**Background**

Machine builders who buy our air cylinders from dealers often push, clamp or lift a small tool in a short space. Today they add a separate slide only to stop the tool from turning. We want a guided compact pneumatic cylinder, double-acting, with 63 mm bore and 50 mm stroke, that carries the tool itself. It is a middle-priced product, at 2,000 a year.

**Goals**

- Push with 1,310 N through the stroke at 6 bar; reach 1 m/s unloaded; work from 1 to 10 bar.
- Keep the tool from turning. Carry at the tool face, across the axis, 6 kg at rest at full stroke and 2.5 kg moving. Stand 110 N there at any point of the stroke.
- Stop 1.3 J at each end (10 kg at 0.5 m/s) with 10 bar behind it and no outside stops.
- Show both end positions to the switches dealers stock, on at least two sides. They trip at 3 mT and need a T-slot 5.35 mm at the mouth, 6.85 mm inside and 6.5 mm deep.
- Let dealers renew wearing parts with hand tools.

**Constraints**

- At most 135 mm long retracted, 90 mm square and 1.6 kg.
- 0 to 80 °C; filtered air, with or without oil; both G1/8 ports on one side.
- Mounting to ISO 21287, four M8 threads on a 56.5 mm square, at both ends. Front brackets are up to 5 mm thick. Stock brackets centre on an 18 mm boss, 2 mm long, at the rear and a ring 45 by 39 mm, 1.5 mm high, at the front.
- Tool adapters have two M6 screws and two 6 mm dowels, each pair on one diagonal of a 35.4 mm square, and a hollow collar 22 mm outside, 17 mm inside and 3 mm long.
- Our shop machines, grinds, moulds and works sheet metal; castings, forgings, profiles, seals, bearings and coatings come from regional suppliers.

The designer's answer:

**What the bore gives, and what the tool asks**

A 63 mm bore has 3,117 mm² of area, so 6 bar pushes with 1,870 N and 10 bar with 3,117 N. The brief wants 1,310 N, which leaves 30 % for friction and back pressure. Thrust is no problem. The hard parts are the side load at full stroke, the blow at each end, and fitting guides into a body under 90 mm square.

**Where the guides can go**

A non-round piston rod could stop the roll, but it would react the torque about 8 mm from the axis and its seal would have to follow corners. Guide rods on either side of a 79 mm body, each with a bush and walls, add about 18 mm a side. That makes 115 mm, and the limit is 90.

Inside the body, only 8 mm lie between the bore and the middle of each side, too little for a rod. The corners have room, but the M8 mounting pattern claims them. I put two 10 mm guide rods in diagonal corners of the 56.5 mm square, 40 mm from the axis. The rear cap keeps all four M8 threads; the front cap keeps two. That misses the brief at the front, and is open until you answer the question under Mounting below.

At full stroke the tool face stands 72.5 mm ahead of the front cap. The rod bush is centred 11.5 mm behind the cap's face and the piston 24.5 mm behind it, so the bearing span is only 13 mm. If the piston rod carries 110 N alone, the piston sees 110 × 84 / 13 = 711 N and the bush 821 N. That is 5 MPa on a 16 × 10 mm bush and 3.8 MPa on a 3 mm wide acetal guide band. Bending in the 16 mm rod is 110 × 84 / 400 = 23 MPa, and in the 10.47 mm pin that carries the piston 711 × 6.5 / 113 = 41 MPa. Strength is ample. The short span does magnify play at the piston about six times at the tool, until the guide rods take it up.

Three parallel rods in one plate would bind if all were held rigidly. The guide rods therefore have flats in pockets with 0.2 mm of play, and their screws are tightened with the slide retracted, so that they settle in line.

**The body**

A round tube with tie rods would need the same corners as the guides and bolts. A slotted extrusion does everything at once: pressure tube, six T-slots on three sides, four corner voids and metal for the cap screws. It is 6063-T6, 79 mm square and 71 mm long, bored and honed to 63 H8. The thinnest wall under pressure, at the lower slots, is 2.0 mm; at 10 bar that is 1.0 × 31.5 / 2.0 = 16 MPa. With a mounting bolt in its rear thread a guide rod's void is closed, so a notch at the barrel's front end vents each one into a T-slot.

The caps are 14 mm thick, in 6061-T6 milled from flat bar. Casting dies would cost more than they save at this volume, since every seat needs machining anyway. A 3.5 mm spigot centres each cap. Its O-ring is squeezed 23 % and bears beyond the bore's 1 mm lead-in. Four M5 screws at 5 N m give about 5 kN each (5 / (0.2 × 0.005)), 20 kN in all.

Each G1/8 port meets a 5 mm drilling that opens outside the bumper. At 1 m/s the air there moves at 3,117 / 19.6 = 159 m/s, under half the speed of sound.

**Stopping 1.3 J in 1.5 mm**

Air cushions would need a collar and seal at each end, say 10 mm each. That takes the retracted length from 121.5 to about 142 mm, past the limit. I use a moulded TPU ring in each cap, standing 1.5 mm proud. With 10 bar behind the piston, the mean force over that travel is at least 1.3 / 0.0015 + 3,117 = 4.0 kN. The peak I estimate at 11 kN, still to be tested; the cap screws' 20 kN covers it. Of that peak 3.1 kN is the air's, and about 7.5 kN passes through the rod's two joints.

This force sizes the rod ends. At the front, 30 N m on an M10 screw gives 30 / (0.19 × 0.010) = 16 kN. The rod's end has 64 mm² of seat, so preload plus blow is about 23.5 kN / 64 = 367 MPa. I specify cold-drawn 304 with a proof stress of 380 MPa. That leaves under 4 % on an estimated peak, so the seat isn't shown to hold: it needs a wider neck or harder bar, unless the measured peak proves clearly lower. On bare 6061, which yields at 240 MPa, that seat would sink in. A steel washer of 18 mm spreads the load to about 140 MPa on average. The rod is plain for its first 6 mm, so the screw stretches over 13.5 mm and holds its preload after settling.

At the rear a flanged M10 × 1.25 nut clamps the piston with about 14 kN. The rod's shoulder bears on 103 mm²: (14 + 7.5) kN / 103 = 209 MPa, again under 240.

**The plate**

In steel the plate's 71 cm³ would weigh 0.56 kg instead of 0.19 and bring the unit to 1.80 kg, over the limit. So it is 14 mm of 6061-T6. The blows pass through the web between the tool's counterbore and the washer. I give the counterbore's floor a 3 mm radius, which still leaves the low screw head its 16 mm of flat. In a 12 mm plate only 3.9 mm of web would remain, and I would expect its stress to swing by about 100 MPa against some 115 that the alloy bears for ten million strokes. That is a thin margin where a break would drop the tool. At 14 mm the web is 5.9 mm thick: in bending, 100 × (3.9 / 5.9)² = 44 MPa, for 2 mm of length, 0.03 kg and longer guide screws. That stress is an estimate, to be tested.

Two 9 mm holes let a key reach the front M8 bolts, and pockets behind them clear the bolt heads on a 5 mm bracket.

**The piston, and being seen by a switch**

The switches need a magnet, and a closed ring cannot enter a one-piece piston. Two equal turned halves, 6.5 mm each, shut in a ferrite ring, carry one lip seal each and trap the guide band. An O-ring sits between them round the rod; the chamfers that hold it are limited to ±0.03 mm because they set its squeeze. I estimate 4.0 mT in the side slots, 3.6 at 80 °C, and more below.

Seals, bushes, band, magnet, screws and nut are bought. There are no cables in the unit, and the hoses screw into the two ports.

**Going together and coming apart**

Bushes, rod seal and bumpers go into the caps first. The piston is built on the rod, greased and slid into the barrel through a tapered sleeve, and the front cap passes over the rod's cone. Then the plate goes on with its guide rods. A 15 mm socket through the open barrel holds the piston nut while the plate's centre screw is tightened. The rear cap closes the unit. Service runs backwards, with hex keys, a socket and a spanner on the rod's 13 mm flats.

**Against the brief**

- 1,310 N at 6 bar: met on area, with 560 N in hand; friction to be tested.
- 1 m/s, and 1 bar as the lowest working pressure: to be tested.
- No turning: met, by two guides 80 mm apart; the free play is to be tested.
- 6 kg at rest and 110 N: met for strength. The piston's pin sees 41 MPa of bending, on top of 14,000 / 86 = 163 MPa of preload; the stud's thread behind it sees 14,000 / 61 = 230 MPa of preload, against 380. 2.5 kg moving puts 1.1 MPa on the rod bush; wear to be tested.
- 1.3 J at 10 bar: to be tested, hot as well. The seat at the rod's front end isn't yet shown to hold, and needs a wider neck or harder bar unless the measured peak is clearly below 11 kN. The piston stud has no relief groove, and with a cut thread it would run near its fatigue limit at 10 bar. If it breaks the tool falls, so the thread is rolled, not cut. That is why the rod is of 304: the sulphur that makes 303 easy to machine lets it crack under the rolls. The stud's life at 10 bar is to be tested.
- Switches: slots met on three sides (5.35 mm at the mouth, 6.85 inside, 6.5 deep), for switches that drop in through the mouth; the caps' slots are 5.6 mm wide, too narrow to slide a 6.85 mm body in from the end. The field at the sides is to be tested hot with the chosen switch.
- Hand-tool service: met for seals, guide band and bumpers; missed for the pressed bushes, which are renewed with the front cap. That cap is sold as a spare with its bushes fitted, at a higher price than loose bushes. Will your dealers take that, or must the bushes be redesigned to change by hand?
- Length 121.5 mm of 135 and section 79.6 mm square of 90: met. Mass about 1.43 kg of 1.6: an estimate, to be weighed.
- 0 to 80 °C, with dry or oiled air: to be tested.
- Ports: met, both G1/8 on one side. Tool adapter: met, with two M6 threads and two 6 H8 holes, each pair on a diagonal of the 35.4 mm square, and a 22 H9 counterbore with 3.2 mm of straight wall for the 3 mm collar.
- Mounting: rear met, with four M8 threads on the 56.5 mm square and an 18 H11 recess, 2.5 mm deep, for the 2 mm boss; front missed, with two threads of four, and the bracket needs clearance holes for the guide rods. The plate must come off to fit it. At the general ±0.3 mm the cap's centring groove could pinch the ring, so it is held to 45 H11 and 39 h11; the ring's fit is to be tested. With bolt-head pockets 6.5 mm deep, the heads on a 5 mm bracket would clear the plate by only about 0.6 mm in the hardest blow, and the rod's ±0.3 mm and the two piston halves' ±0.2 mm each could use that up. The pockets are therefore 8.5 mm deep: the heads clear by 4 mm at rest and about 2.6 mm in that blow, or 1.9 mm with those tolerances at their worst. Four threads would need a new, wider body; can your dealers use two, with the bracket drilled for the rods?
- Middle price: not costed; the cost at 2,000 a year has to be worked out before release.

The model that follows still lacks two of the four front threads. The stud's test and the others above must be passed before release.

design.py (build123d, millimetres) builds the pieces and their assembly, and ends with product, the parts list, where each made piece names the folder of its shop programs. Its other words: bodies: what moves as one, the first standing still; joins: how the copies of a body hold; joints: a tree, each at 0 in the pose drawn; flexible: thin and springy; stops: copies that meet at the end of a range; order: each copy with the way it comes from, and how far; show: about six seconds of the product at work; stands: false if it is held, hung or bolted down; mounted: what a wall, door or bench holds; yearly: how many are made in a year; spec: the ratings, loads, sizes and flows of such a product; drives: what moves each axis; tools: tool points with their payload; tolerances: datums, sizes and fits that matter, by piece.

FILE: design.py
"""Guided compact pneumatic cylinder: bore 63, stroke 50, double-acting, magnetic piston, 1 to 10 bar.

Every piece is built along its own Z, which becomes the cylinder's axis; +Y is the side with the ports.
"""
import math

from build123d import *


# Cylinder
BORE = 63  # H8, honed
STROKE = 50
BODY_L = 99
GAP_IN = 8.5  # plate to front cap when retracted
GAP = 31
WORKING_BAR, MOST_BAR = 6, 10

# Outline of caps and plate; barrel and plate stand a little under the caps
SIDE, SLIM_SIDE = 79.6, 79
CORNER_R = 10
EDGE_BREAK = 0.3
SLOT_W = 5.6
SLOT_DEPTH = 6.5
SLOT_FLOOR_R = 2.2  # the cutter's corner: so short a slice is milled, not extruded
SLOT_LIP_R = 0.6
SIDE_SLOT_AT = 16
UNDER_SLOT_AT = 8
CHANNEL_DEPTH = 5.8
CHANNEL_FLOOR_W = 10.4
CHANNEL_FLANK = 30  # degrees from square
CHANNEL_FLOOR_R = 2.2  # cutter's corner
CHANNEL_LIP_R = 1.5

# Hole patterns
MOUNT_SQUARE = 56.5  # ISO 21287, bore 63; the guide rods take two of its corners
MOUNT_THREAD = 8  # M8, ISO 21287
SCREW_SPAN_X, SCREW_SPAN_Y = 35, 67
LEAD_IN, END_CHAMFER = 0.5, 1
SEAL_LEAD_ANGLE = 20  # of the cone that leads the seal onto the rod
COARSE = {5: 0.8, 6: 1, 8: 1.25, 10: 1.5}  # ISO 261 pitches

# Caps
CAP_T = 14
CAP_SCREW, CAP_SCREW_L = 5, 20  # ISO 4762, tightened to 5 N m
CAP_SCREW_HOLE, CAP_SCREW_SINK_D = 5.5, 9.5
CAP_SCREW_SINK = 6
SPIGOT_D, SPIGOT_L = 62.95, 3.5  # centres the cap in the bore
DISH_D, DISH_L = 58.6, 1  # in the spigot's face; the piston's flange dips into it when the bumper gives
CAP_TOP = CAP_T + SPIGOT_L
CAP_FLOOR = CAP_TOP - DISH_L
CAP_RING_ID, CORD = 60, 1.5  # O-ring
CAP_GROOVE_D, CAP_GROOVE_W = 60.7, 2  # squeezes the cord by 23 %
CAP_GROOVE_AT = 0.5  # from the joint face, so that the ring's crown lies past the bore's lead-in
PORT_D, PORT_PITCH = 9.728, 0.907  # G1/8, ISO 228-1
PORT_AT = CAP_T / 2
PORT_MOUTH_D = 10.2
PORT_THREAD_L, PORT_DRILL, PORT_DRILL_L = 8, 8.8, 15
AIRWAY_D, AIRWAY_AT, AIRWAY_L = 5, 26.5, 9.5  # from the dish into the port
DRILL_POINT = 140
CENTRING_OD, CENTRING_ID = 45, 39  # groove for a centring ring
CENTRING_DEPTH = 2
WIPER_HOLE_D, WIPER_TIP_D = 18, 17
WIPER_WALL = 1.5
ROD_SEAL_OD, ROD_SEAL_H, ROD_SEAL_GROOVE_W = 22, 4, 4.2
ROD_HOLE_D = 16.6
ROD_BUSH_OD, ROD_BUSH_L = 18, 10  # ISO 3547 bush
GUIDE_BUSH_OD = 12  # ISO 3547 bush
BUSH_OVERSIZE = 0.05  # as sold; the seats are JS7, so that aluminium still grips at 80 C
GUIDE_BUSH_L, GUIDE_SEAT_L, GUIDE_HOLE_D = 12, 12.5, 10.5
BUSH_BOSS_D = 22
NUT_ROOM_D, NUT_ROOM_L = 23, 11.5
REAR_RECESS_D, REAR_RECESS_L = 18, 2.5  # H11 centring recess

# Bumpers of 90 Shore A, one in each cap. Of their 1.5 mm of travel a 1.3 J blow takes 0.8 at 6 bar, 1 at 10 bar, and 1.35 at 10 bar and 80 C
BUMPER_OD, BUMPER_ID, BUMPER_T = 42, 25, 4
BUMPER_SEAT_D, BUMPER_SEAT_L = 45, 2.5  # leaves the ring room to bulge, and stiffens it once that is filled
BUMPER_BEAD, BUMPER_BEAD_T = 0.5, 1
BUMPER_VENTS, BUMPER_VENT_W, MOULD_DRAFT = 4, 2, 10  # let air reach the whole piston face
BUMPER_PROUD = BUMPER_T - BUMPER_SEAT_L
BUMPER_FOOT_D = BUMPER_SEAT_D + 2 * BUMPER_BEAD
BUMPER_BACK = CAP_FLOOR - BUMPER_SEAT_L

# Barrel
BARREL_L = BODY_L - 2 * CAP_T
T_MOUTH, T_WIDTH = 5.35, 6.85  # T-slot for standard cylinder switches
T_LIP, T_FLOOR_R, T_LIP_R = 2, 1.5, 0.4
THIN_WALL = 2.3  # the channel's floor follows the bore
BARREL_CHANNEL_R = 1
VOID_D = 11.5  # room for guide rods and mounting bolts
VENT_W, VENT_DEPTH = 2, 1.5  # notch in the front end, by which each guide rod's void breathes into a T-slot
BORE_LEAD_IN, BORE_LEAD_ANGLE = 1, 30  # leads the seals in, and ends short of where the cap's O-ring bears
BARREL_THREAD_L, BARREL_DRILL, BARREL_DRILL_L = 14, 4.2, 17

# Front plate
PLATE_T = 14
TOOL_SQUARE, TOOL_HOLE = 35.4, 6  # two M6 threads and two H8 holes for the tool's dowels
ACCESS_D = 9  # in line with the front cap's mounting threads, for a key
HEAD_ROOM_D, HEAD_ROOM_L = 14, 8.5  # behind those holes, for ISO 4762 M8 heads on a bracket of 5
CENTRE_SINK_D, CENTRE_HOLE = 22, 10.5  # the counterbore is H9 and centres the tool
GUIDE_SINK_D, GUIDE_SCREW_HOLE = 11, 6.6
PLATE_SINK = 6.5
CENTRE_SINK_R = 3  # at the counterbore's floor, where the web carries the blows of both stroke ends
WASHER_ID, WASHER_OD, WASHER_T = 10.5, 18, 1.6  # ISO 7092; spreads the piston rod's end over the aluminium
WASHER_POCKET_D = 18.2
POCKET_DEPTH = 2  # for the guide rods
KEY_POCKET_W, KEY_POCKET_L, KEY_POCKET_R = 9.2, 10.4, 2.5  # holds a guide rod by its flats and lets it settle in line
CENTRE_SCREW, CENTRE_SCREW_L = 10, 25  # DIN 7984, tightened to 30 N m for 16 kN
GUIDE_SCREW, GUIDE_SCREW_L = 6, 16  # ISO 4762, tightened to 6 N m
SCREW_HEADS = {CAP_SCREW: (8.5, 5, 4), GUIDE_SCREW: (10, 6, 5), CENTRE_SCREW: (16, 6, 7)}  # across, high, key

# Piston: two like halves, back to back
HALF_T = 6.5
PISTON_D = 62
PISTON_FLANGE_D, PISTON_FLANGE_T = 58, 1
PISTON_SEAL_ID, PISTON_SEAL_H, PISTON_GROOVE_W = 56, 2.8, 3
MAGNET_OD, MAGNET_ID, MAGNET_T = 56, 40, 3
MAGNET_PLAY = 0.2  # to each wall of its groove, and in all along the axis
BAND_ID, BAND_WALL, BAND_W, BAND_SPLIT = 59.9, 1.5, 3, 2  # lies on the turned rims of both halves, 0.45 above their lands
PISTON_HOLE_D, PISTON_RING_SEAT = 10.5, 1.5  # both chamfers make a three-cornered room for the O-ring
PISTON_RING_SEAT_TOL = 0.03  # plus or minus, in place of the general tolerance: this chamfer sets the O-ring's squeeze
LIP_SQUEEZE = 0.3  # by which a free sealing lip passes its running face
RIM_L = (MAGNET_T + MAGNET_PLAY) / 2
MAGNET_GROOVE_OD, MAGNET_GROOVE_ID = MAGNET_OD + 2 * MAGNET_PLAY, MAGNET_ID - 2 * MAGNET_PLAY
SEAL_HEEL = HALF_T - PISTON_FLANGE_T - PISTON_GROOVE_W

# Piston rod, from cold-drawn bar with a proof stress of 380 MPa or more
ROD_D = 16
FIT_F8 = 0.03
NECK_D, NECK_L, NECK_BREAK = 14.5, 4.8, 0.2
CONE_L = (ROD_D - FIT_F8 - NECK_D) / 2 / math.tan(math.radians(SEAL_LEAD_ANGLE))
ROD_FLATS, ROD_FLATS_L = 13, 6  # their whole length stands clear of the plate, for a spanner
STRETCH_D, STRETCH_L = 10.2, 6  # plain ahead of the thread, so that the centre screw stretches over 13.5 and keeps its preload
ROD_THREAD_L, ROD_DRILL, ROD_DRILL_L = 22, 8.5, 27
NUT_THREAD, NUT_PITCH, NUT_AF, NUT_T = 10, 1.25, 15, 10  # DIN 6923, tightened to 30 N m for 14 kN
NUT_FLANGE_D, NUT_FLANGE_T = 21.8, 1.5
PIN_D, PIN_L, PIN_ROOT_R = PISTON_HOLE_D - FIT_F8, 10.5, 0.4  # carries the piston
STUD_L, STUD_THREAD_L = 13.5, 12.5  # the thread is rolled, and runs out inside the piston, with no relief to notch the stud
PISTON_IN = BODY_L - CAP_FLOOR - BUMPER_PROUD - HALF_T  # piston's middle behind the front face, retracted
ROD_L = GAP_IN + PISTON_IN - HALF_T  # front end to shoulder

# Guide rods
GUIDE_D, GUIDE_FLATS, GUIDE_FLATS_L = 10, 9, 6.5
GUIDE_FLATS_TURN = 30
GUIDE_L = 85
GUIDE_THREAD_L, GUIDE_DRILL, GUIDE_DRILL_L = 13, 5, 16

# Label, left blank
LABEL_L, LABEL_W, LABEL_T, LABEL_R = 32, 21, 0.1, 1.5
LABEL_X, LABEL_Y = 32, 19

LOW = (Align.CENTER, Align.CENTER, Align.MIN)
HIGH = (Align.CENTER, Align.CENTER, Align.MAX)


def corners(across, high=None):
    return [(sx * across / 2, sy * (high or across) / 2) for sx, sy in ((1, 1), (-1, 1), (-1, -1), (1, -1))]


CAP_SCREWS = corners(SCREW_SPAN_X, SCREW_SPAN_Y)
MOUNTS = corners(MOUNT_SQUARE)
FRONT_MOUNTS, GUIDES = MOUNTS[0::2], MOUNTS[1::2]
TOOL_PLAIN, TOOL_TAPPED = corners(TOOL_SQUARE)[0::2], corners(TOOL_SQUARE)[1::2]
# Sensor slots: the way that each opens, in degrees from +X, and its offset along that face
SLOTS = [(way, sign * at) for way, at in ((0, SIDE_SLOT_AT), (180, SIDE_SLOT_AT), (270, UNDER_SLOT_AT)) for sign in (-1, 1)]
CHANNELS = (0, 180)
VENT_END = (SLIM_SIDE / 2 - SLOT_DEPTH + VENT_W / 4, SIDE_SLOT_AT - T_WIDTH / 2 + VENT_W / 2)  # across the floor of the nearest T-slot
VENTS = list(zip(GUIDES, corners(2 * VENT_END[0], 2 * VENT_END[1])[1::2]))


def tan(degrees):
    return math.tan(math.radians(degrees))


def corner_r(side):
    return CORNER_R - (SIDE - side) / 2


def slot_places():
    return [Rot(0, 0, way) * Pos(0, at) for way, at in SLOTS]


def channel_points(floor, face):
    mouth = CHANNEL_FLOOR_W / 2 + (face - floor) * tan(CHANNEL_FLANK)
    return [(floor, -CHANNEL_FLOOR_W / 2), (face, -mouth), (face, mouth), (floor, CHANNEL_FLOOR_W / 2)]


def corners_at(sketch, level, least, most):
    """Vertices that lie `level` from the axis, and between `least` and `most` along their face."""
    def wanted(v):
        along, out = sorted((abs(v.X), abs(v.Y)))
        return abs(out - level) < 0.01 and least < along < most
    return sketch.vertices().filter_by(wanted)


def block_outline(side):
    """Outline of caps and plate: six sensor slots and two channels."""
    face, floor = side / 2, side / 2 - CHANNEL_DEPTH
    with BuildSketch() as outline:
        RectangleRounded(side, side, corner_r(side))
        with Locations(slot_places()), Locations((face, 0)):
            RectangleRounded(2 * SLOT_DEPTH, SLOT_W, SLOT_FLOOR_R, mode=Mode.SUBTRACT)
        fillet(corners_at(outline, face, 0, face - CORNER_R - 1), SLOT_LIP_R)
        before = outline.vertices()
        with Locations([Rot(0, 0, way) for way in CHANNELS]):
            Polygon(*channel_points(floor, face), align=None, mode=Mode.SUBTRACT)
        fillet(corners_at(outline, face, 0, face).filter_by(lambda v: all((v - old).center().length > 0.01 for old in before)), CHANNEL_LIP_R)
        fillet(corners_at(outline, floor, 0, CHANNEL_FLOOR_W).filter_by(lambda v: abs(v.X) > abs(v.Y)), CHANNEL_FLOOR_R)
    return outline.sketch


def barrel_outline():
    """Outside of the extrusion: six T-slots and two channels."""
    face, round_floor = SLIM_SIDE / 2, BORE / 2 + THIN_WALL
    floor = math.sqrt(round_floor ** 2 - (CHANNEL_FLOOR_W / 2) ** 2)
    with BuildSketch() as t_slot:
        with Locations((face - SLOT_DEPTH, 0)):
            Rectangle(SLOT_DEPTH - T_LIP, T_WIDTH, align=(Align.MIN, Align.CENTER))
            fillet(t_slot.vertices().group_by(Axis.X)[0], T_FLOOR_R)
        with Locations((face, 0)):
            Rectangle(2 * T_LIP, T_MOUTH)
        fillet(corners_at(t_slot, face - T_LIP, 0, T_WIDTH), (T_WIDTH - T_MOUTH) / 5)
    with BuildSketch() as outline:
        RectangleRounded(SLIM_SIDE, SLIM_SIDE, corner_r(SLIM_SIDE))
        with Locations([Rot(0, 0, way) for way in CHANNELS]):
            Polygon(*channel_points(floor, face), align=None, mode=Mode.SUBTRACT)
        Circle(round_floor)
        fillet(corners_at(outline, face, 0, SIDE_SLOT_AT), CHANNEL_LIP_R)
        fillet(corners_at(outline, floor, 0, CHANNEL_FLOOR_W), BARREL_CHANNEL_R)
        with Locations(slot_places()):
            add(t_slot.sketch, mode=Mode.SUBTRACT)
        lips = [(place * Pos(face, side * T_MOUTH / 2)).position for place in slot_places() for side in (-1, 1)]
        fillet(outline.vertices().filter_by(lambda v: any((v.center() - lip).length < 0.01 for lip in lips)), T_LIP_R)
    return outline.sketch


def half_section(*points):
    """A sketch through (diameter, z) points, to be revolved about Z."""
    with BuildSketch(Plane.XZ) as section:
        Polygon(*[(d / 2, z) for d, z in points], align=None)
    return section.sketch


def from_front(places=((0, 0),)):
    """Places on the face at z = 0, for holes that run along +Z."""
    return [Location((x, y, 0), (180, 0, 0)) for x, y in places]


def from_back(z, places=((0, 0),)):
    """Places on the face at z, for holes that run along -Z."""
    return [Location((x, y, z)) for x, y in places]


def mouths(part, z, *diameters):
    """The round edges of these diameters on the face at z."""
    circles = part.edges().filter_by(GeomType.CIRCLE).filter_by_position(Axis.Z, z - 0.01, z + 0.01)
    return circles.filter_by(lambda e: e.is_closed and any(abs(2 * e.radius - d) < 0.01 for d in diameters))


def blind_thread(d, thread_l, core, core_l, lead=EDGE_BREAK):
    """The room of a blind tapped hole along -Z, with its chamfer and the core drill's point."""
    point = core / 2 / tan(DRILL_POINT / 2)
    with BuildPart() as room:
        revolve(half_section((0, 0), (d + 2 * lead, 0), (d, -lead), (d, -thread_l), (core, -thread_l), (core, -core_l), (0, -core_l - point)), Axis.Z)
    return room.part


def cap_blank():
    """What both caps share: outline, spigot with its O-ring groove, dish, bumper seat, screw holes, port and airway. The outer face is z = 0."""
    with BuildPart() as cap:
        extrude(block_outline(SIDE), CAP_T)
        chamfer(cap.faces().sort_by(Axis.Z)[0].edges(), EDGE_BREAK)
        with Locations((0, 0, CAP_T)):
            Cylinder(SPIGOT_D / 2, SPIGOT_L, align=LOW)
        chamfer(cap.faces().sort_by(Axis.Z)[-1].edges(), EDGE_BREAK)
        with BuildSketch(Plane.XY.offset(CAP_T + CAP_GROOVE_AT)):
            Circle(BORE / 2)
            Circle(CAP_GROOVE_D / 2, mode=Mode.SUBTRACT)
        extrude(amount=CAP_GROOVE_W, mode=Mode.SUBTRACT)
        with Locations(from_back(CAP_TOP)):
            Hole(DISH_D / 2, DISH_L)
        revolve(half_section((BUSH_BOSS_D, CAP_FLOOR), (BUSH_BOSS_D, BUMPER_BACK), (BUMPER_FOOT_D, BUMPER_BACK), (BUMPER_FOOT_D, BUMPER_BACK + BUMPER_BEAD_T),
                             (BUMPER_SEAT_D, BUMPER_BACK + BUMPER_BEAD_T), (BUMPER_SEAT_D, CAP_FLOOR)), Axis.Z, mode=Mode.SUBTRACT)
        chamfer(mouths(cap, CAP_FLOOR, BUMPER_SEAT_D), EDGE_BREAK)
        with Locations(from_front(CAP_SCREWS)):
            CounterBoreHole(CAP_SCREW_HOLE / 2, CAP_SCREW_SINK_D / 2, CAP_SCREW_SINK)
        with Locations(Location((0, SIDE / 2, PORT_AT), (-90, 0, 0))):
            add(blind_thread(PORT_D, PORT_THREAD_L, PORT_DRILL, PORT_DRILL_L, (PORT_MOUTH_D - PORT_D) / 2), mode=Mode.SUBTRACT)
        with Locations(from_back(CAP_FLOOR, [(0, AIRWAY_AT)])):
            Hole(AIRWAY_D / 2, AIRWAY_L)
    return cap.part


def make_front_cap():
    with BuildPart() as cap:
        add(cap_blank())
        with BuildSketch():
            Circle(CENTRING_OD / 2)
            Circle(CENTRING_ID / 2, mode=Mode.SUBTRACT)
        extrude(amount=CENTRING_DEPTH, mode=Mode.SUBTRACT)
        with Locations(from_front()):
            CounterBoreHole(ROD_HOLE_D / 2, WIPER_HOLE_D / 2, WIPER_WALL)
        with Locations((0, 0, WIPER_WALL)):
            Cylinder(ROD_SEAL_OD / 2, ROD_SEAL_GROOVE_W, align=LOW, mode=Mode.SUBTRACT)
        with Locations(from_back(CAP_FLOOR)):
            Hole(ROD_BUSH_OD / 2, ROD_BUSH_L)
        with Locations(from_front(GUIDES)):
            CounterBoreHole(GUIDE_HOLE_D / 2, GUIDE_BUSH_OD / 2, GUIDE_SEAT_L)
        with Locations(from_front(FRONT_MOUNTS)):
            Hole(MOUNT_THREAD / 2)
        chamfer(mouths(cap, 0, WIPER_HOLE_D, MOUNT_THREAD), EDGE_BREAK)
        chamfer(mouths(cap, 0, GUIDE_BUSH_OD) + mouths(cap, CAP_FLOOR, ROD_BUSH_OD), LEAD_IN)
    return cap.part


def make_rear_cap():
    with BuildPart() as cap:
        add(cap_blank())
        with Locations(from_front()):
            Hole(REAR_RECESS_D / 2, REAR_RECESS_L)
        with Locations(from_back(CAP_FLOOR)):
            Hole(NUT_ROOM_D / 2, NUT_ROOM_L)
        with Locations(from_front(MOUNTS)):
            Hole(MOUNT_THREAD / 2)
        chamfer(mouths(cap, 0, REAR_RECESS_D, MOUNT_THREAD), EDGE_BREAK)
        chamfer(mouths(cap, BUMPER_BACK, NUT_ROOM_D), EDGE_BREAK)
    return cap.part


def make_barrel():
    mouth = BORE + 2 * BORE_LEAD_IN * tan(BORE_LEAD_ANGLE)
    with BuildPart() as barrel:
        with BuildSketch():
            add(barrel_outline())
            with Locations(MOUNTS):
                Circle(VOID_D / 2, mode=Mode.SUBTRACT)
        extrude(amount=BARREL_L)
        revolve(half_section((0, 0), (mouth, 0), (BORE, BORE_LEAD_IN), (BORE, BARREL_L - BORE_LEAD_IN), (mouth, BARREL_L), (0, BARREL_L)), Axis.Z, mode=Mode.SUBTRACT)
        with Locations(from_front(CAP_SCREWS) + from_back(BARREL_L, CAP_SCREWS)):
            add(blind_thread(CAP_SCREW, BARREL_THREAD_L, BARREL_DRILL, BARREL_DRILL_L), mode=Mode.SUBTRACT)
        with BuildSketch():
            for void, slot in VENTS:
                SlotCenterPoint((Vector(void) + Vector(slot)) / 2, slot, VENT_W)
        extrude(amount=VENT_DEPTH, mode=Mode.SUBTRACT)
    return barrel.part


def make_front_plate():
    """The tool face is z = 0."""
    with BuildPart() as plate:
        extrude(block_outline(SLIM_SIDE), PLATE_T)
        chamfer(plate.edges().group_by(Axis.Z)[0] + plate.edges().group_by(Axis.Z)[-1], EDGE_BREAK)
        with Locations(from_front()):
            CounterBoreHole(CENTRE_HOLE / 2, CENTRE_SINK_D / 2, PLATE_SINK)
        fillet(mouths(plate, PLATE_SINK, CENTRE_SINK_D), CENTRE_SINK_R)
        with Locations(from_front(GUIDES)):
            CounterBoreHole(GUIDE_SCREW_HOLE / 2, GUIDE_SINK_D / 2, PLATE_SINK)
        with Locations(from_front(FRONT_MOUNTS)):
            Hole(ACCESS_D / 2)
        with Locations(from_front(TOOL_PLAIN + TOOL_TAPPED)):
            Hole(TOOL_HOLE / 2)
        with Locations(from_back(PLATE_T)):
            Hole(WASHER_POCKET_D / 2, WASHER_T)
        with Locations(from_back(PLATE_T, FRONT_MOUNTS)):
            Hole(HEAD_ROOM_D / 2, HEAD_ROOM_L)
        with BuildSketch(Plane.XY.offset(PLATE_T)):
            with Locations(GUIDES):
                RectangleRounded(KEY_POCKET_W, KEY_POCKET_L, KEY_POCKET_R, rotation=GUIDE_FLATS_TURN)
        extrude(amount=-POCKET_DEPTH, mode=Mode.SUBTRACT)
        key_mouths = [edge for wire in plate.faces().sort_by(Axis.Z)[-1].inner_wires() for edge in wire.edges() if not edge.is_closed]
        chamfer(key_mouths, EDGE_BREAK)
        chamfer(mouths(plate, 0, CENTRE_SINK_D, TOOL_HOLE) + mouths(plate, PLATE_T, WASHER_POCKET_D, HEAD_ROOM_D), EDGE_BREAK)
        chamfer(mouths(plate, 0, ACCESS_D), LEAD_IN)
    return plate.part


def spanner_flats(across):
    """A sketch of what the cutter takes from both sides of a rod's front end."""
    with BuildSketch() as flats:
        with GridLocations(2 * across, 0, 2, 1):
            Rectangle(across, across)
    return flats.sketch


def make_piston_rod():
    """The front end is z = 0; the cone behind the neck leads the rod seal on."""
    pin_end = ROD_L + PIN_L
    with BuildPart() as rod:
        revolve(half_section((0, 0), (NECK_D, 0), (NECK_D, NECK_L), (ROD_D - FIT_F8, NECK_L + CONE_L), (ROD_D - FIT_F8, ROD_L),
                             (PIN_D, ROD_L), (PIN_D, pin_end - LEAD_IN), (NUT_THREAD, pin_end), (NUT_THREAD, pin_end + STUD_L), (0, pin_end + STUD_L)), Axis.Z)
        fillet(mouths(rod, ROD_L, PIN_D), PIN_ROOT_R)
        chamfer(rod.faces().sort_by(Axis.Z)[0].edges(), NECK_BREAK)
        chamfer(rod.faces().sort_by(Axis.Z)[-1].edges(), END_CHAMFER)
        with Locations(from_front()):
            add(blind_thread(CENTRE_SCREW, ROD_THREAD_L, ROD_DRILL, ROD_DRILL_L), mode=Mode.SUBTRACT)
            Hole(STRETCH_D / 2, STRETCH_L)
        extrude(spanner_flats(ROD_FLATS), ROD_FLATS_L, mode=Mode.SUBTRACT)
    return rod.part


def make_guide_rod():
    with BuildPart() as rod:
        Cylinder((GUIDE_D - FIT_F8) / 2, GUIDE_L, align=LOW)
        chamfer(rod.faces().sort_by(Axis.Z)[0].edges(), EDGE_BREAK)
        chamfer(rod.faces().sort_by(Axis.Z)[-1].edges(), END_CHAMFER)
        with Locations(from_front()):
            add(blind_thread(GUIDE_SCREW, GUIDE_THREAD_L, GUIDE_DRILL, GUIDE_DRILL_L), mode=Mode.SUBTRACT)
        extrude(spanner_flats(GUIDE_FLATS), GUIDE_FLATS_L, mode=Mode.SUBTRACT)
    return rod.part


def make_piston_half():
    """z = 0 lies against the other half; the two grooves there shut the magnet in."""
    with BuildPart() as half:
        revolve(half_section((0, 0), (BAND_ID, 0), (BAND_ID, RIM_L), (PISTON_D, RIM_L), (PISTON_D, SEAL_HEEL), (PISTON_SEAL_ID, SEAL_HEEL),
                             (PISTON_SEAL_ID, HALF_T - PISTON_FLANGE_T), (PISTON_FLANGE_D, HALF_T - PISTON_FLANGE_T), (PISTON_FLANGE_D, HALF_T), (0, HALF_T)), Axis.Z)
        chamfer(half.faces().sort_by(Axis.Z)[0].edges(), EDGE_BREAK)
        chamfer(half.faces().sort_by(Axis.Z)[-1].edges(), LEAD_IN)
        with BuildSketch():
            Circle(MAGNET_GROOVE_OD / 2)
            Circle(MAGNET_GROOVE_ID / 2, mode=Mode.SUBTRACT)
        extrude(amount=RIM_L, mode=Mode.SUBTRACT)
        with Locations(from_back(HALF_T)):
            Hole(PISTON_HOLE_D / 2)
        chamfer(mouths(half, HALF_T, PISTON_HOLE_D), EDGE_BREAK)
        chamfer(mouths(half, 0, PISTON_HOLE_D), PISTON_RING_SEAT)
    return half.part


def make_bumper():
    """The rim of its foot snaps into the cap; the tapered crown takes the blow."""
    with BuildPart() as bumper:
        revolve(half_section((BUMPER_ID, 0), (BUMPER_FOOT_D, 0), (BUMPER_FOOT_D, BUMPER_BEAD_T), (BUMPER_OD, BUMPER_BEAD_T),
                             (BUMPER_OD - 2 * LEAD_IN, BUMPER_T), (BUMPER_ID + 2 * LEAD_IN, BUMPER_T)), Axis.Z)
        with BuildSketch(Plane.XY.offset(BUMPER_SEAT_L)):
            with PolarLocations((BUMPER_OD + BUMPER_ID) / 4, BUMPER_VENTS):
                Rectangle(BUMPER_OD - BUMPER_ID, BUMPER_VENT_W)
        extrude(amount=BUMPER_PROUD, taper=-MOULD_DRAFT, mode=Mode.SUBTRACT)
    return bumper.part


def make_label():
    with BuildPart() as label:
        with BuildSketch():
            RectangleRounded(LABEL_L, LABEL_W, LABEL_R)
        extrude(amount=LABEL_T)
    return label.part


# Bought parts

def make_magnet():
    with BuildPart() as magnet:
        Cylinder(MAGNET_OD / 2, MAGNET_T, align=LOW)
        Hole(MAGNET_ID / 2)
    return magnet.part


def make_guide_band():
    """Split, so that it springs round its seat and can grow with heat."""
    with BuildPart() as band:
        with BuildSketch():
            Circle(BAND_ID / 2 + BAND_WALL)
            Circle(BAND_ID / 2, mode=Mode.SUBTRACT)
            Rectangle(BAND_SPLIT, BORE, align=(Align.CENTER, Align.MIN), mode=Mode.SUBTRACT)
        extrude(amount=BAND_W)
    return band.part


def u_cup(inner, outer, high):
    """Points of a lip seal's section, from the heel's outer corner over both lips; the lips open to +Z and press on both faces."""
    inner, outer = inner - 2 * LIP_SQUEEZE, outer + 2 * LIP_SQUEEZE
    shape = [(0.9, 0), (0.92, 0.4), (1, 0.82), (0.9, 1), (0.72, 1), (0.55, 0.5), (0.45, 0.5), (0.28, 1), (0.1, 1), (0, 0.82), (0.06, 0.4)]
    return [(inner + across * (outer - inner), up * high) for across, up in shape]


def make_piston_seal():
    with BuildPart() as seal:
        revolve(half_section(*u_cup(PISTON_SEAL_ID, BORE, PISTON_SEAL_H), (PISTON_SEAL_ID, 0)), Axis.Z)
    return seal.part


def make_rod_seal():
    """The heel is z = 0; the wiper stands out through the cap's wall."""
    wiper = [(ROD_HOLE_D, 0), (ROD_D - LIP_SQUEEZE, -WIPER_WALL), (WIPER_TIP_D, -WIPER_WALL), (WIPER_HOLE_D, 0)]
    with BuildPart() as seal:
        revolve(half_section(*u_cup(ROD_D, ROD_SEAL_OD, ROD_SEAL_H), *wiper), Axis.Z)
    return seal.part


def make_o_ring(inner):
    with BuildPart() as ring:
        Torus((inner + CORD) / 2, CORD / 2)
    return ring.part


def make_bush(bore, outer, length):
    with BuildPart() as bush:
        Cylinder((outer + BUSH_OVERSIZE) / 2, length, align=LOW)
        chamfer(bush.edges().filter_by(GeomType.CIRCLE), EDGE_BREAK)
        Hole(bore / 2)
    return bush.part


def make_socket_screw(d, length):
    head_d, head_t, key = SCREW_HEADS[d]
    with BuildPart() as screw:
        Cylinder(head_d / 2, head_t, align=LOW)
        Cylinder(d / 2, length, align=HIGH)
        ends = screw.edges().filter_by(GeomType.CIRCLE).sort_by(Axis.Z)
        chamfer([ends[0], ends[-1]], d / 10)
        with BuildSketch(Plane.XY.offset(head_t)):
            RegularPolygon(key / 2, 6, major_radius=False)
        extrude(amount=-0.6 * head_t, mode=Mode.SUBTRACT)
    return screw.part


def make_rod_washer():
    with BuildPart() as washer:
        Cylinder(WASHER_OD / 2, WASHER_T, align=LOW)
        Hole(WASHER_ID / 2)
    return washer.part


def make_piston_nut():
    """Its flange spreads the rod's pull over the aluminium."""
    face_d, rim_d = 0.95 * NUT_AF, 1.2 * NUT_AF
    bevel = (rim_d - face_d) / 2 * tan(30)
    with BuildPart() as nut:
        with BuildSketch():
            RegularPolygon(NUT_AF / 2, 6, major_radius=False)
        extrude(amount=NUT_T)
        revolve(half_section((0, 0), (rim_d, 0), (rim_d, NUT_T - bevel), (face_d, NUT_T), (0, NUT_T)), Axis.Z, mode=Mode.INTERSECT)
        revolve(half_section((0, 0), (NUT_FLANGE_D, 0), (NUT_FLANGE_D, NUT_FLANGE_T), (face_d, 2 * NUT_FLANGE_T), (0, 2 * NUT_FLANGE_T)), Axis.Z)
        Hole(NUT_THREAD / 2)
    return nut.part


# Places: x along the axis from the front cap's face
AXIS_Z = SIDE / 2
OUT = GAP - GAP_IN
PLATE_FACE = -GAP - PLATE_T
POCKET_FLOOR = -GAP - POCKET_DEPTH
PISTON = PISTON_IN - OUT


def rearward(x, place=(0, 0), turn=0):
    """The piece's Z points to the rear cap."""
    return Pos(x, place[0], AXIS_Z + place[1]) * Plane.YZ.location * Rot(0, 0, turn)


def forward(x, place=(0, 0)):
    """The piece's Z points to the plate."""
    return rearward(x, place) * Rot(0, 180, 0)


def both_ways(middle, offset):
    return [forward(middle - offset), rearward(middle + offset)]

if __name__ == "__main__":
    cap_screw = make_socket_screw(CAP_SCREW, CAP_SCREW_L)
    guide_screw = make_socket_screw(GUIDE_SCREW, GUIDE_SCREW_L)
    cap_ring, guide_bush = make_o_ring(CAP_RING_ID), make_bush(GUIDE_D, GUIDE_BUSH_OD, GUIDE_BUSH_L)
    guide_rod, piston_half, piston_seal, bumper = make_guide_rod(), make_piston_half(), make_piston_seal(), make_bumper()
    assembly = Compound(children=[
        rearward(CAP_T) * make_barrel(),  # Barrel-1
        rearward(0) * make_front_cap(),  # Front cap-1
        forward(BODY_L) * make_rear_cap(),  # Rear cap-1
        *[forward(CAP_SCREW_SINK, place) * cap_screw for place in CAP_SCREWS],  # Cap screw, thread lock
        *[rearward(BODY_L - CAP_SCREW_SINK, place) * cap_screw for place in CAP_SCREWS],  # Cap screw, thread lock
        *[place * cap_ring for place in both_ways(BODY_L / 2, (BARREL_L - CAP_GROOVE_W) / 2 - CAP_GROOVE_AT)],  # Cap O-ring
        *[place * bumper for place in (rearward(BUMPER_BACK), forward(BODY_L - BUMPER_BACK))],  # Bumper
        rearward(WIPER_WALL) * make_rod_seal(),  # Rod seal-1
        forward(CAP_FLOOR) * make_bush(ROD_D, ROD_BUSH_OD, ROD_BUSH_L),  # Rod bush-1
        *[forward(GUIDE_SEAT_L, place) * guide_bush for place in GUIDES],  # Guide bush
        Pos(LABEL_X, LABEL_Y, AXIS_Z + SLIM_SIDE / 2) * make_label(),  # Label-1
        rearward(-GAP, turn=90) * make_piston_rod(),  # Piston rod-1
        *[place * piston_half for place in both_ways(PISTON, 0)],  # Piston half
        *[place * piston_seal for place in both_ways(PISTON, SEAL_HEEL)],  # Piston seal
        rearward(PISTON) * make_o_ring(PISTON_HOLE_D),  # Piston O-ring-1
        rearward(PISTON - MAGNET_T / 2) * make_magnet(),  # Ring magnet-1
        rearward(PISTON - BAND_W / 2) * make_guide_band(),  # Guide band-1
        rearward(PISTON + HALF_T) * make_piston_nut(),  # Piston nut, thread lock-1
        *[rearward(POCKET_FLOOR, place, GUIDE_FLATS_TURN) * guide_rod for place in GUIDES],  # Guide rod
        rearward(PLATE_FACE) * make_front_plate(),  # Front plate-1
        rearward(-GAP - WASHER_T) * make_rod_washer(),  # Rod washer-1
        forward(PLATE_FACE + PLATE_SINK) * make_socket_screw(CENTRE_SCREW, CENTRE_SCREW_L),  # Centre screw, thread lock-1
        *[forward(PLATE_FACE + PLATE_SINK, place) * guide_screw for place in GUIDES],  # Guide screw, thread lock
    ])


def copies(piece, first, last=None):
    return [f"{piece}-{k}" for k in range(first, (last or first) + 1)]


def thrust(bar):
    return round(bar / 10 * math.pi * BORE ** 2 / 4)


def tapped(d, places, start, end):
    return [{"male": False, "d": d, "pitch": COARSE[d], "from": [x, y, start], "to": [x, y, end]} for x, y in places]


PORT = {"male": False, "d": PORT_D, "pitch": PORT_PITCH, "from": [0, SIDE / 2, PORT_AT], "to": [0, SIDE / 2 - PORT_THREAD_L, PORT_AT]}
STUD = {"male": True, "d": NUT_THREAD, "pitch": NUT_PITCH, "from": [0, 0, ROD_L + PIN_L + STUD_L - STUD_THREAD_L], "to": [0, 0, ROD_L + PIN_L + STUD_L]}
FROM_FRONT, FROM_REAR = [-1, 0, 0], [1, 0, 0]
BUSH = {"material": "mild steel strip with sintered bronze and PTFE lining", "finish": "tin-plated steel"}
GENERAL = "ISO 2768-mK"
SPIGOT_LAND = [SPIGOT_D / 2, 0, CAP_TOP - LEAD_IN]
CAP_DATUMS = [[0, (BORE + SIDE) / 4, CAP_T], SPIGOT_LAND, [CAP_SCREWS[0][0], SIDE / 2, PORT_AT]]
CAP_FITS = [{"at": SPIGOT_LAND, "size": "js8"}, {"at": [CAP_GROOVE_D / 2, 0, CAP_T + CAP_GROOVE_AT + CAP_GROOVE_W / 2], "size": "js9", "ra": 1.6},
            {"at": [AIRWAY_AT, 0, CAP_FLOOR], "place": 0.05}, {"at": [(BUMPER_OD + BUMPER_ID) / 4, 0, BUMPER_BACK], "place": 0.05},
            {"at": [DISH_D / 2, 0, CAP_TOP - DISH_L / 2], "size": "H10"}, {"at": [BUMPER_FOOT_D / 2, 0, BUMPER_BACK + BUMPER_BEAD_T / 2], "size": "H11"}]
TOOL_CENTRING = [CENTRE_SINK_D / 2, 0, (PLATE_SINK - CENTRE_SINK_R) / 2]
KEY_WALLS = [list((Pos(*place, PLATE_T - POCKET_DEPTH / 2) * Rot(0, 0, GUIDE_FLATS_TURN) * Pos(side * KEY_POCKET_W / 2, 0)).position) for place in GUIDES for side in (-1, 1)]

# Supply: filtered air of 1 to 10 bar from an outside 5/2 valve; the rear port extends, the front port retracts.
# There are no electrics: switches in the T-slots are accessories. The dump valve, and a guard over the gap behind the plate, belong to the machine.
# All aluminium is anodised in its natural colour.
product = {
    "name": "Guided compact pneumatic cylinder 63 x 50",
    "yearly": 2000,
    "pieces": {
        "Barrel": {"folder": "barrel", "material": "aluminium 6063-T6", "finish": "aluminium",
                   "threads": tapped(CAP_SCREW, CAP_SCREWS, 0, BARREL_THREAD_L)
                   + tapped(CAP_SCREW, CAP_SCREWS, BARREL_L, BARREL_L - BARREL_THREAD_L)},
        "Front cap": {"folder": "front_cap", "material": "aluminium 6061-T6", "finish": "aluminium",
                      "threads": [PORT, *tapped(MOUNT_THREAD, FRONT_MOUNTS, 0, CAP_T)]},
        "Rear cap": {"folder": "rear_cap", "material": "aluminium 6061-T6", "finish": "aluminium",
                     "threads": [PORT, *tapped(MOUNT_THREAD, MOUNTS, 0, CAP_T)]},
        "Front plate": {"folder": "front_plate", "material": "aluminium 6061-T6", "finish": "aluminium",
                        "threads": tapped(TOOL_HOLE, TOOL_TAPPED, 0, PLATE_T)},
        "Piston rod": {"folder": "piston_rod", "material": "stainless steel 304", "finish": "polished stainless steel",
                       "threads": [STUD, *tapped(CENTRE_SCREW, [(0, 0)], STRETCH_L, ROD_THREAD_L)]},
        "Guide rod": {"folder": "guide_rod", "material": "stainless steel 303", "finish": "polished stainless steel",
                      "threads": tapped(GUIDE_SCREW, [(0, 0)], 0, GUIDE_THREAD_L)},
        "Piston half": {"folder": "piston_half", "material": "aluminium 6061-T6", "finish": "aluminium"},
        "Bumper": {"folder": "bumper", "material": "TPU", "finish": "black rubber"},
        "Label": {"folder": "label", "material": "PET", "finish": "white plastic"},
        "Ring magnet": {"bought": "ring magnet 56 x 40 x 3, anisotropic bonded ferrite, Br 0.27 T or more, magnetised along",
                        "material": "bonded ferrite", "finish": "dark grey", "grams": 13},
        "Guide band": {"bought": "split piston guide ring 63 x 3 x 1.5, acetal, wall 0/-0.05", "material": "acetal (POM)", "finish": "white plastic", "grams": 1.2, "flexible": True},
        "Piston seal": {"bought": "pneumatic piston lip seal 63 x 56 x 2.8, polyurethane u-cup, 16 bar", "material": "polyurethane rubber 85 shore a", "finish": "blue rubber", "grams": 1.6},
        "Rod seal": {"bought": "pneumatic rod seal with wiper 16 x 22 x 4, polyurethane u-cup, 16 bar", "material": "polyurethane rubber 90 shore a", "finish": "black rubber", "grams": 0.7},
        "Cap O-ring": {"bought": "ORING 60x1.5", "material": "rubber NBR"},
        "Piston O-ring": {"bought": "ORING 10.5x1.5", "material": "rubber NBR"},
        "Rod bush": {"bought": "wrapped composite bush 16 x 18 x 10", "grams": 4.1, **BUSH},
        "Guide bush": {"bought": "wrapped composite bush 10 x 12 x 12", "grams": 3.1, **BUSH},
        "Cap screw, thread lock": {"bought": "ISO4762 M5x20", "finish": "zinc steel"},
        "Guide screw, thread lock": {"bought": "ISO4762 M6x16", "finish": "zinc steel"},
        "Rod washer": {"bought": "small plain washer ISO 7092 M10, 10.5 x 18 x 1.6, 200 HV", "material": "steel", "finish": "zinc steel", "grams": 2.1},
        "Centre screw, thread lock": {"bought": "low head socket screw DIN 7984 M10x25, 8.8", "material": "steel", "finish": "zinc steel", "grams": 21,
                                      "threads": [{"male": True, "d": CENTRE_SCREW, "pitch": COARSE[CENTRE_SCREW], "from": [0, 0, 0], "to": [0, 0, -CENTRE_SCREW_L]}]},
        "Piston nut, thread lock": {"bought": "flange nut M10x1.25, smooth, class 8, zinc plated, DIN 6923", "material": "steel, class 8", "finish": "zinc steel", "grams": 13,
                                    "threads": [{"male": False, "d": NUT_THREAD, "pitch": NUT_PITCH, "from": [0, 0, 0], "to": [0, 0, NUT_T]}]},
    },
    "bodies": {
        "body": ["Barrel-1"],
        "slide": ["Piston rod-1", *copies("Piston half", 1, 2), *copies("Piston seal", 1, 2), "Piston O-ring-1", "Ring magnet-1",
                  "Guide band-1", "Piston nut, thread lock-1", *copies("Guide rod", 1, 2), "Front plate-1", "Rod washer-1", "Centre screw, thread lock-1",
                  *copies("Guide screw, thread lock", 1, 2)],
    },
    "joins": [
        ["Rod bush-1", "Front cap-1", "press"],
        ["Guide bush-1", "Front cap-1", "press"],
        ["Guide bush-2", "Front cap-1", "press"],
        ["Bumper-1", "Front cap-1", "snap"],
        ["Bumper-2", "Rear cap-1", "snap"],
        ["Label-1", "Barrel-1", "glue"],  # the film is self-adhesive
    ],
    "joints": [{"name": "stroke", "type": "slide", "on": "body", "moves": "slide", "at": [0, 0, AXIS_Z], "axis": FROM_FRONT, "range": [-OUT, STROKE - OUT]}],
    "stops": [  # where the bumpers touch; 6 bar presses each in by another 0.2
        {"joint": "stroke", "at": -OUT, "between": ["Piston half-2", "Bumper-2"]},
        {"joint": "stroke", "at": STROKE - OUT, "between": ["Piston half-1", "Bumper-1"]},
    ],
    # The forces are the push at 6 and 10 bar, before friction; the pull is 6 % less, and the speed is that with no load
    # The machine's throttles keep the blow at the ends within 1.3 J: 0.9 m/s with 2.5 kg on the plate, 0.5 m/s with 10 kg
    "drives": [{"joint": "stroke", "by": ["Barrel-1", "Piston half-2"], "rated": thrust(WORKING_BAR), "peak": thrust(MOST_BAR), "speed": 1000, "brake": False}],
    "tools": [{"on": "Front plate-1", "at": [PLATE_FACE, 0, AXIS_Z], "payload_kg": 6}],  # across the axis, at rest at full stroke; 2.5 kg while moving
    "order": [
        {"group": "front piston half", "steps": [
            {"put": ["Piston half-1"]},
            {"put": ["Piston seal-1"], "from": FROM_FRONT, "travel": 10}]},  # each lip seal and cap O-ring is stretched over its flange
        {"group": "rear piston half", "steps": [
            {"put": ["Piston half-2"]},
            {"put": ["Piston seal-2"], "from": FROM_REAR, "travel": 10}]},
        {"group": "piston", "steps": [
            {"put": ["Piston rod-1"]},
            {"put": ["@front piston half"], "from": FROM_REAR, "travel": 30},
            {"put": ["Piston O-ring-1"], "from": FROM_REAR, "travel": 25},
            {"put": ["Ring magnet-1"], "from": FROM_REAR, "travel": 25},
            {"put": ["Guide band-1"], "from": FROM_REAR, "travel": 25},
            {"put": ["@rear piston half"], "from": FROM_REAR, "travel": 25},
            {"put": ["Piston nut, thread lock-1"], "from": FROM_REAR, "travel": 15}]},
        {"group": "front cap", "steps": [
            {"put": ["Front cap-1"]},
            {"put": ["Rod bush-1"], "from": FROM_REAR, "travel": 15},
            {"put": copies("Guide bush", 1, 2), "from": FROM_FRONT, "travel": 15},
            {"put": ["Rod seal-1"], "from": FROM_FRONT, "travel": 10},  # folded to go in, then let spring into its groove
            {"put": ["Bumper-1"], "from": FROM_REAR, "travel": 10},
            {"put": ["Cap O-ring-1"], "from": FROM_REAR, "travel": 10}]},
        {"group": "rear cap", "steps": [
            {"put": ["Rear cap-1"]},
            {"put": ["Bumper-2"], "from": FROM_FRONT, "travel": 10},
            {"put": ["Cap O-ring-2"], "from": FROM_FRONT, "travel": 10}]},
        {"group": "plate", "steps": [
            {"put": ["Front plate-1"]},
            {"put": ["Rod washer-1"], "from": FROM_REAR, "travel": 10},  # greased, so that it stays in its pocket
            {"put": copies("Guide rod", 1, 2), "from": FROM_REAR, "travel": 10},
            {"put": copies("Guide screw, thread lock", 1, 2), "from": FROM_FRONT, "travel": 26}]},  # run in snug
        {"put": ["Barrel-1"]},
        {"put": ["@piston"], "from": FROM_FRONT, "travel": 60},  # greased, through a tapered sleeve that closes the leading lip
        {"put": ["@front cap"], "from": FROM_FRONT, "travel": 55},
        {"put": copies("Cap screw, thread lock", 1, 4), "from": FROM_FRONT, "travel": 30},
        {"put": ["@plate"], "from": FROM_FRONT, "travel": 60},
        # A socket on the piston nut holds the rod through the open barrel, and the pockets hold the guide rods.
        # The plate's three screws get their torque with the slide pushed right in, so that the rods settle in line
        {"put": ["Centre screw, thread lock-1"], "from": FROM_FRONT, "travel": 35},
        {"put": ["@rear cap"], "from": FROM_REAR, "travel": 15},
        {"put": copies("Cap screw, thread lock", 5, 8), "from": FROM_REAR, "travel": 30},
        {"put": ["Label-1"], "from": [0, 0, 1], "travel": 5},
    ],
    "show": [
        {"move": {"stroke": -OUT}, "seconds": 1},
        {"move": {"stroke": STROKE - OUT}, "seconds": 2},
        {"move": {"stroke": -OUT}, "seconds": 2},
        {"move": {"stroke": 0}, "seconds": 1},
    ],
    "tolerances": {
        "Barrel": {"general": GENERAL, "datums": [[0, BORE / 2, BARREL_L / 2], [0, (BORE + SLIM_SIDE) / 4, 0], [0, SLIM_SIDE / 2, BARREL_L / 2]],
                   "features": [{"at": [0, BORE / 2, BARREL_L / 2], "size": "H8", "ra": 0.4}, {"at": [0, (BORE + SLIM_SIDE) / 4, BARREL_L], "place": 0.1}]},
        "Front cap": {"general": GENERAL, "datums": CAP_DATUMS,
                      "features": [*CAP_FITS, {"at": [ROD_BUSH_OD / 2, 0, CAP_FLOOR - ROD_BUSH_L / 2], "size": "JS7", "position": 0.04, "ra": 1.6},
                                   {"at": [ROD_SEAL_OD / 2, 0, WIPER_WALL + ROD_SEAL_GROOVE_W / 2], "size": "H10", "ra": 1.6},
                                   {"at": [CENTRING_OD / 2, 0, CENTRING_DEPTH / 2], "size": "H11"},
                                   {"at": [CENTRING_ID / 2, 0, CENTRING_DEPTH / 2], "size": [-0.16, 0]},  # h11
                                   *[{"at": [x + GUIDE_BUSH_OD / 2, y, GUIDE_SEAT_L / 2], "size": "JS7", "position": 0.1, "ra": 1.6} for x, y in GUIDES]]},
        "Rear cap": {"general": GENERAL, "datums": CAP_DATUMS,
                     "features": [*CAP_FITS, {"at": [REAR_RECESS_D / 2, 0, REAR_RECESS_L / 2], "size": "H11"}]},
        "Front plate": {"general": GENERAL, "datums": [[0, TOOL_SQUARE / 2, 0], TOOL_CENTRING, [0, SLIM_SIDE / 2, PLATE_T / 2]],
                        "features": [{"at": TOOL_CENTRING, "size": "H9"},
                                     *[{"at": [x + TOOL_HOLE / 2, y, PLATE_T / 2], "size": "H8", "position": 0.05, "ra": 1.6} for x, y in TOOL_PLAIN],
                                     {"at": [WASHER_POCKET_D / 2, 0, PLATE_T - WASHER_T / 2], "size": "H11"},
                                     *[{"at": wall, "place": 0.05} for wall in KEY_WALLS]]},
        "Piston rod": {"general": GENERAL, "datums": [[0, (ROD_D - FIT_F8) / 2, ROD_L / 2], [0, (ROD_D + PIN_D) / 4, ROD_L]],
                       "features": [{"at": [0, (ROD_D - FIT_F8) / 2, ROD_L / 2], "size": "js6", "ra": 0.4},
                                    {"at": [0, PIN_D / 2, ROD_L + HALF_T], "size": "js8", "ra": 1.6}]},
        "Guide rod": {"general": GENERAL, "datums": [[0, (GUIDE_D - FIT_F8) / 2, GUIDE_L / 2], [0, (GUIDE_D + GUIDE_SCREW) / 4, 0]],
                      "features": [{"at": [0, (GUIDE_D - FIT_F8) / 2, GUIDE_L / 2], "size": "js6", "ra": 0.4},
                                   *[{"at": [side * GUIDE_FLATS / 2, 0, GUIDE_FLATS_L / 2], "place": 0.03} for side in (-1, 1)]]},
        "Piston half": {"general": GENERAL, "datums": [[0, BUMPER_ID / 2, 0], [0, PISTON_HOLE_D / 2, HALF_T / 2]],
                        "features": [{"at": [0, PISTON_HOLE_D / 2, HALF_T / 2], "size": "H8"}, {"at": [0, BAND_ID / 2, RIM_L / 2], "size": "js8"},
                                     {"at": [0, PISTON_D / 2, (RIM_L + SEAL_HEEL) / 2], "size": "js9"},
                                     {"at": [0, PISTON_SEAL_ID / 2, SEAL_HEEL + PISTON_GROOVE_W / 2], "size": "js9", "ra": 1.6},
                                     {"at": [0, (MAGNET_OD + MAGNET_ID) / 4, RIM_L], "place": 0.04},
                                     *[{"at": [0, wall / 2, RIM_L / 2], "size": [-0.1, 0.1]} for wall in (MAGNET_GROOVE_OD, MAGNET_GROOVE_ID)],
                                     {"at": [0, PISTON_FLANGE_D / 2, HALF_T - PISTON_FLANGE_T + EDGE_BREAK], "size": "js10"}]},
    },
    "stands": False,
    "mounted": ["Rear cap-1"],  # by four M8 bolts; the front cap's two threads may serve instead, on a bracket of 5 at most
    "spec": {
        "size": [BODY_L + GAP + PLATE_T, SIDE, SIDE],
        "grams": 1430,
        "celsius": [0, 80],
        "mates": [["Front cap-1", "G1/8"], ["Rear cap-1", "G1/8"], ["Rear cap-1", f"holes {MOUNT_SQUARE}"], ["Rear cap-1", "M8"], ["Front plate-1", "M6"]],
        "work": [{"drive": "stroke", "by": "fluid", "out": "stroke", "travel": STROKE, "newtons": 1310, "rated": thrust(WORKING_BAR)}],
        "loads": [
            {"in": "Barrel-1", "bar": MOST_BAR},
            {"joint": "stroke", "newtons": thrust(MOST_BAR)},
            # The peak on a bumper of the rated 1.3 J blow at 10 bar; 3.1 kN of it is the air's, and 7.5 kN passes through the rod's two joints
            {"joint": "stroke", "newtons": 11000},
            {"on": "Front plate-1", "newtons": 110, "way": [0, 0, -1], "at": [PLATE_FACE, 0, AXIS_Z]},
        ],
        "flows": [
            {"of": "air", "bar": MOST_BAR, "in": [PORT_AT, 0, SIDE - 2], "out": [CAP_FLOOR + BUMPER_PROUD / 2, 0, AXIS_Z - AIRWAY_AT], "bore": 4},
            {"of": "air", "bar": MOST_BAR, "in": [BODY_L - PORT_AT, 0, SIDE - 2], "out": [BODY_L - CAP_FLOOR - BUMPER_PROUD / 2, 0, AXIS_Z - AIRWAY_AT], "bore": 4},
        ],
    },
}
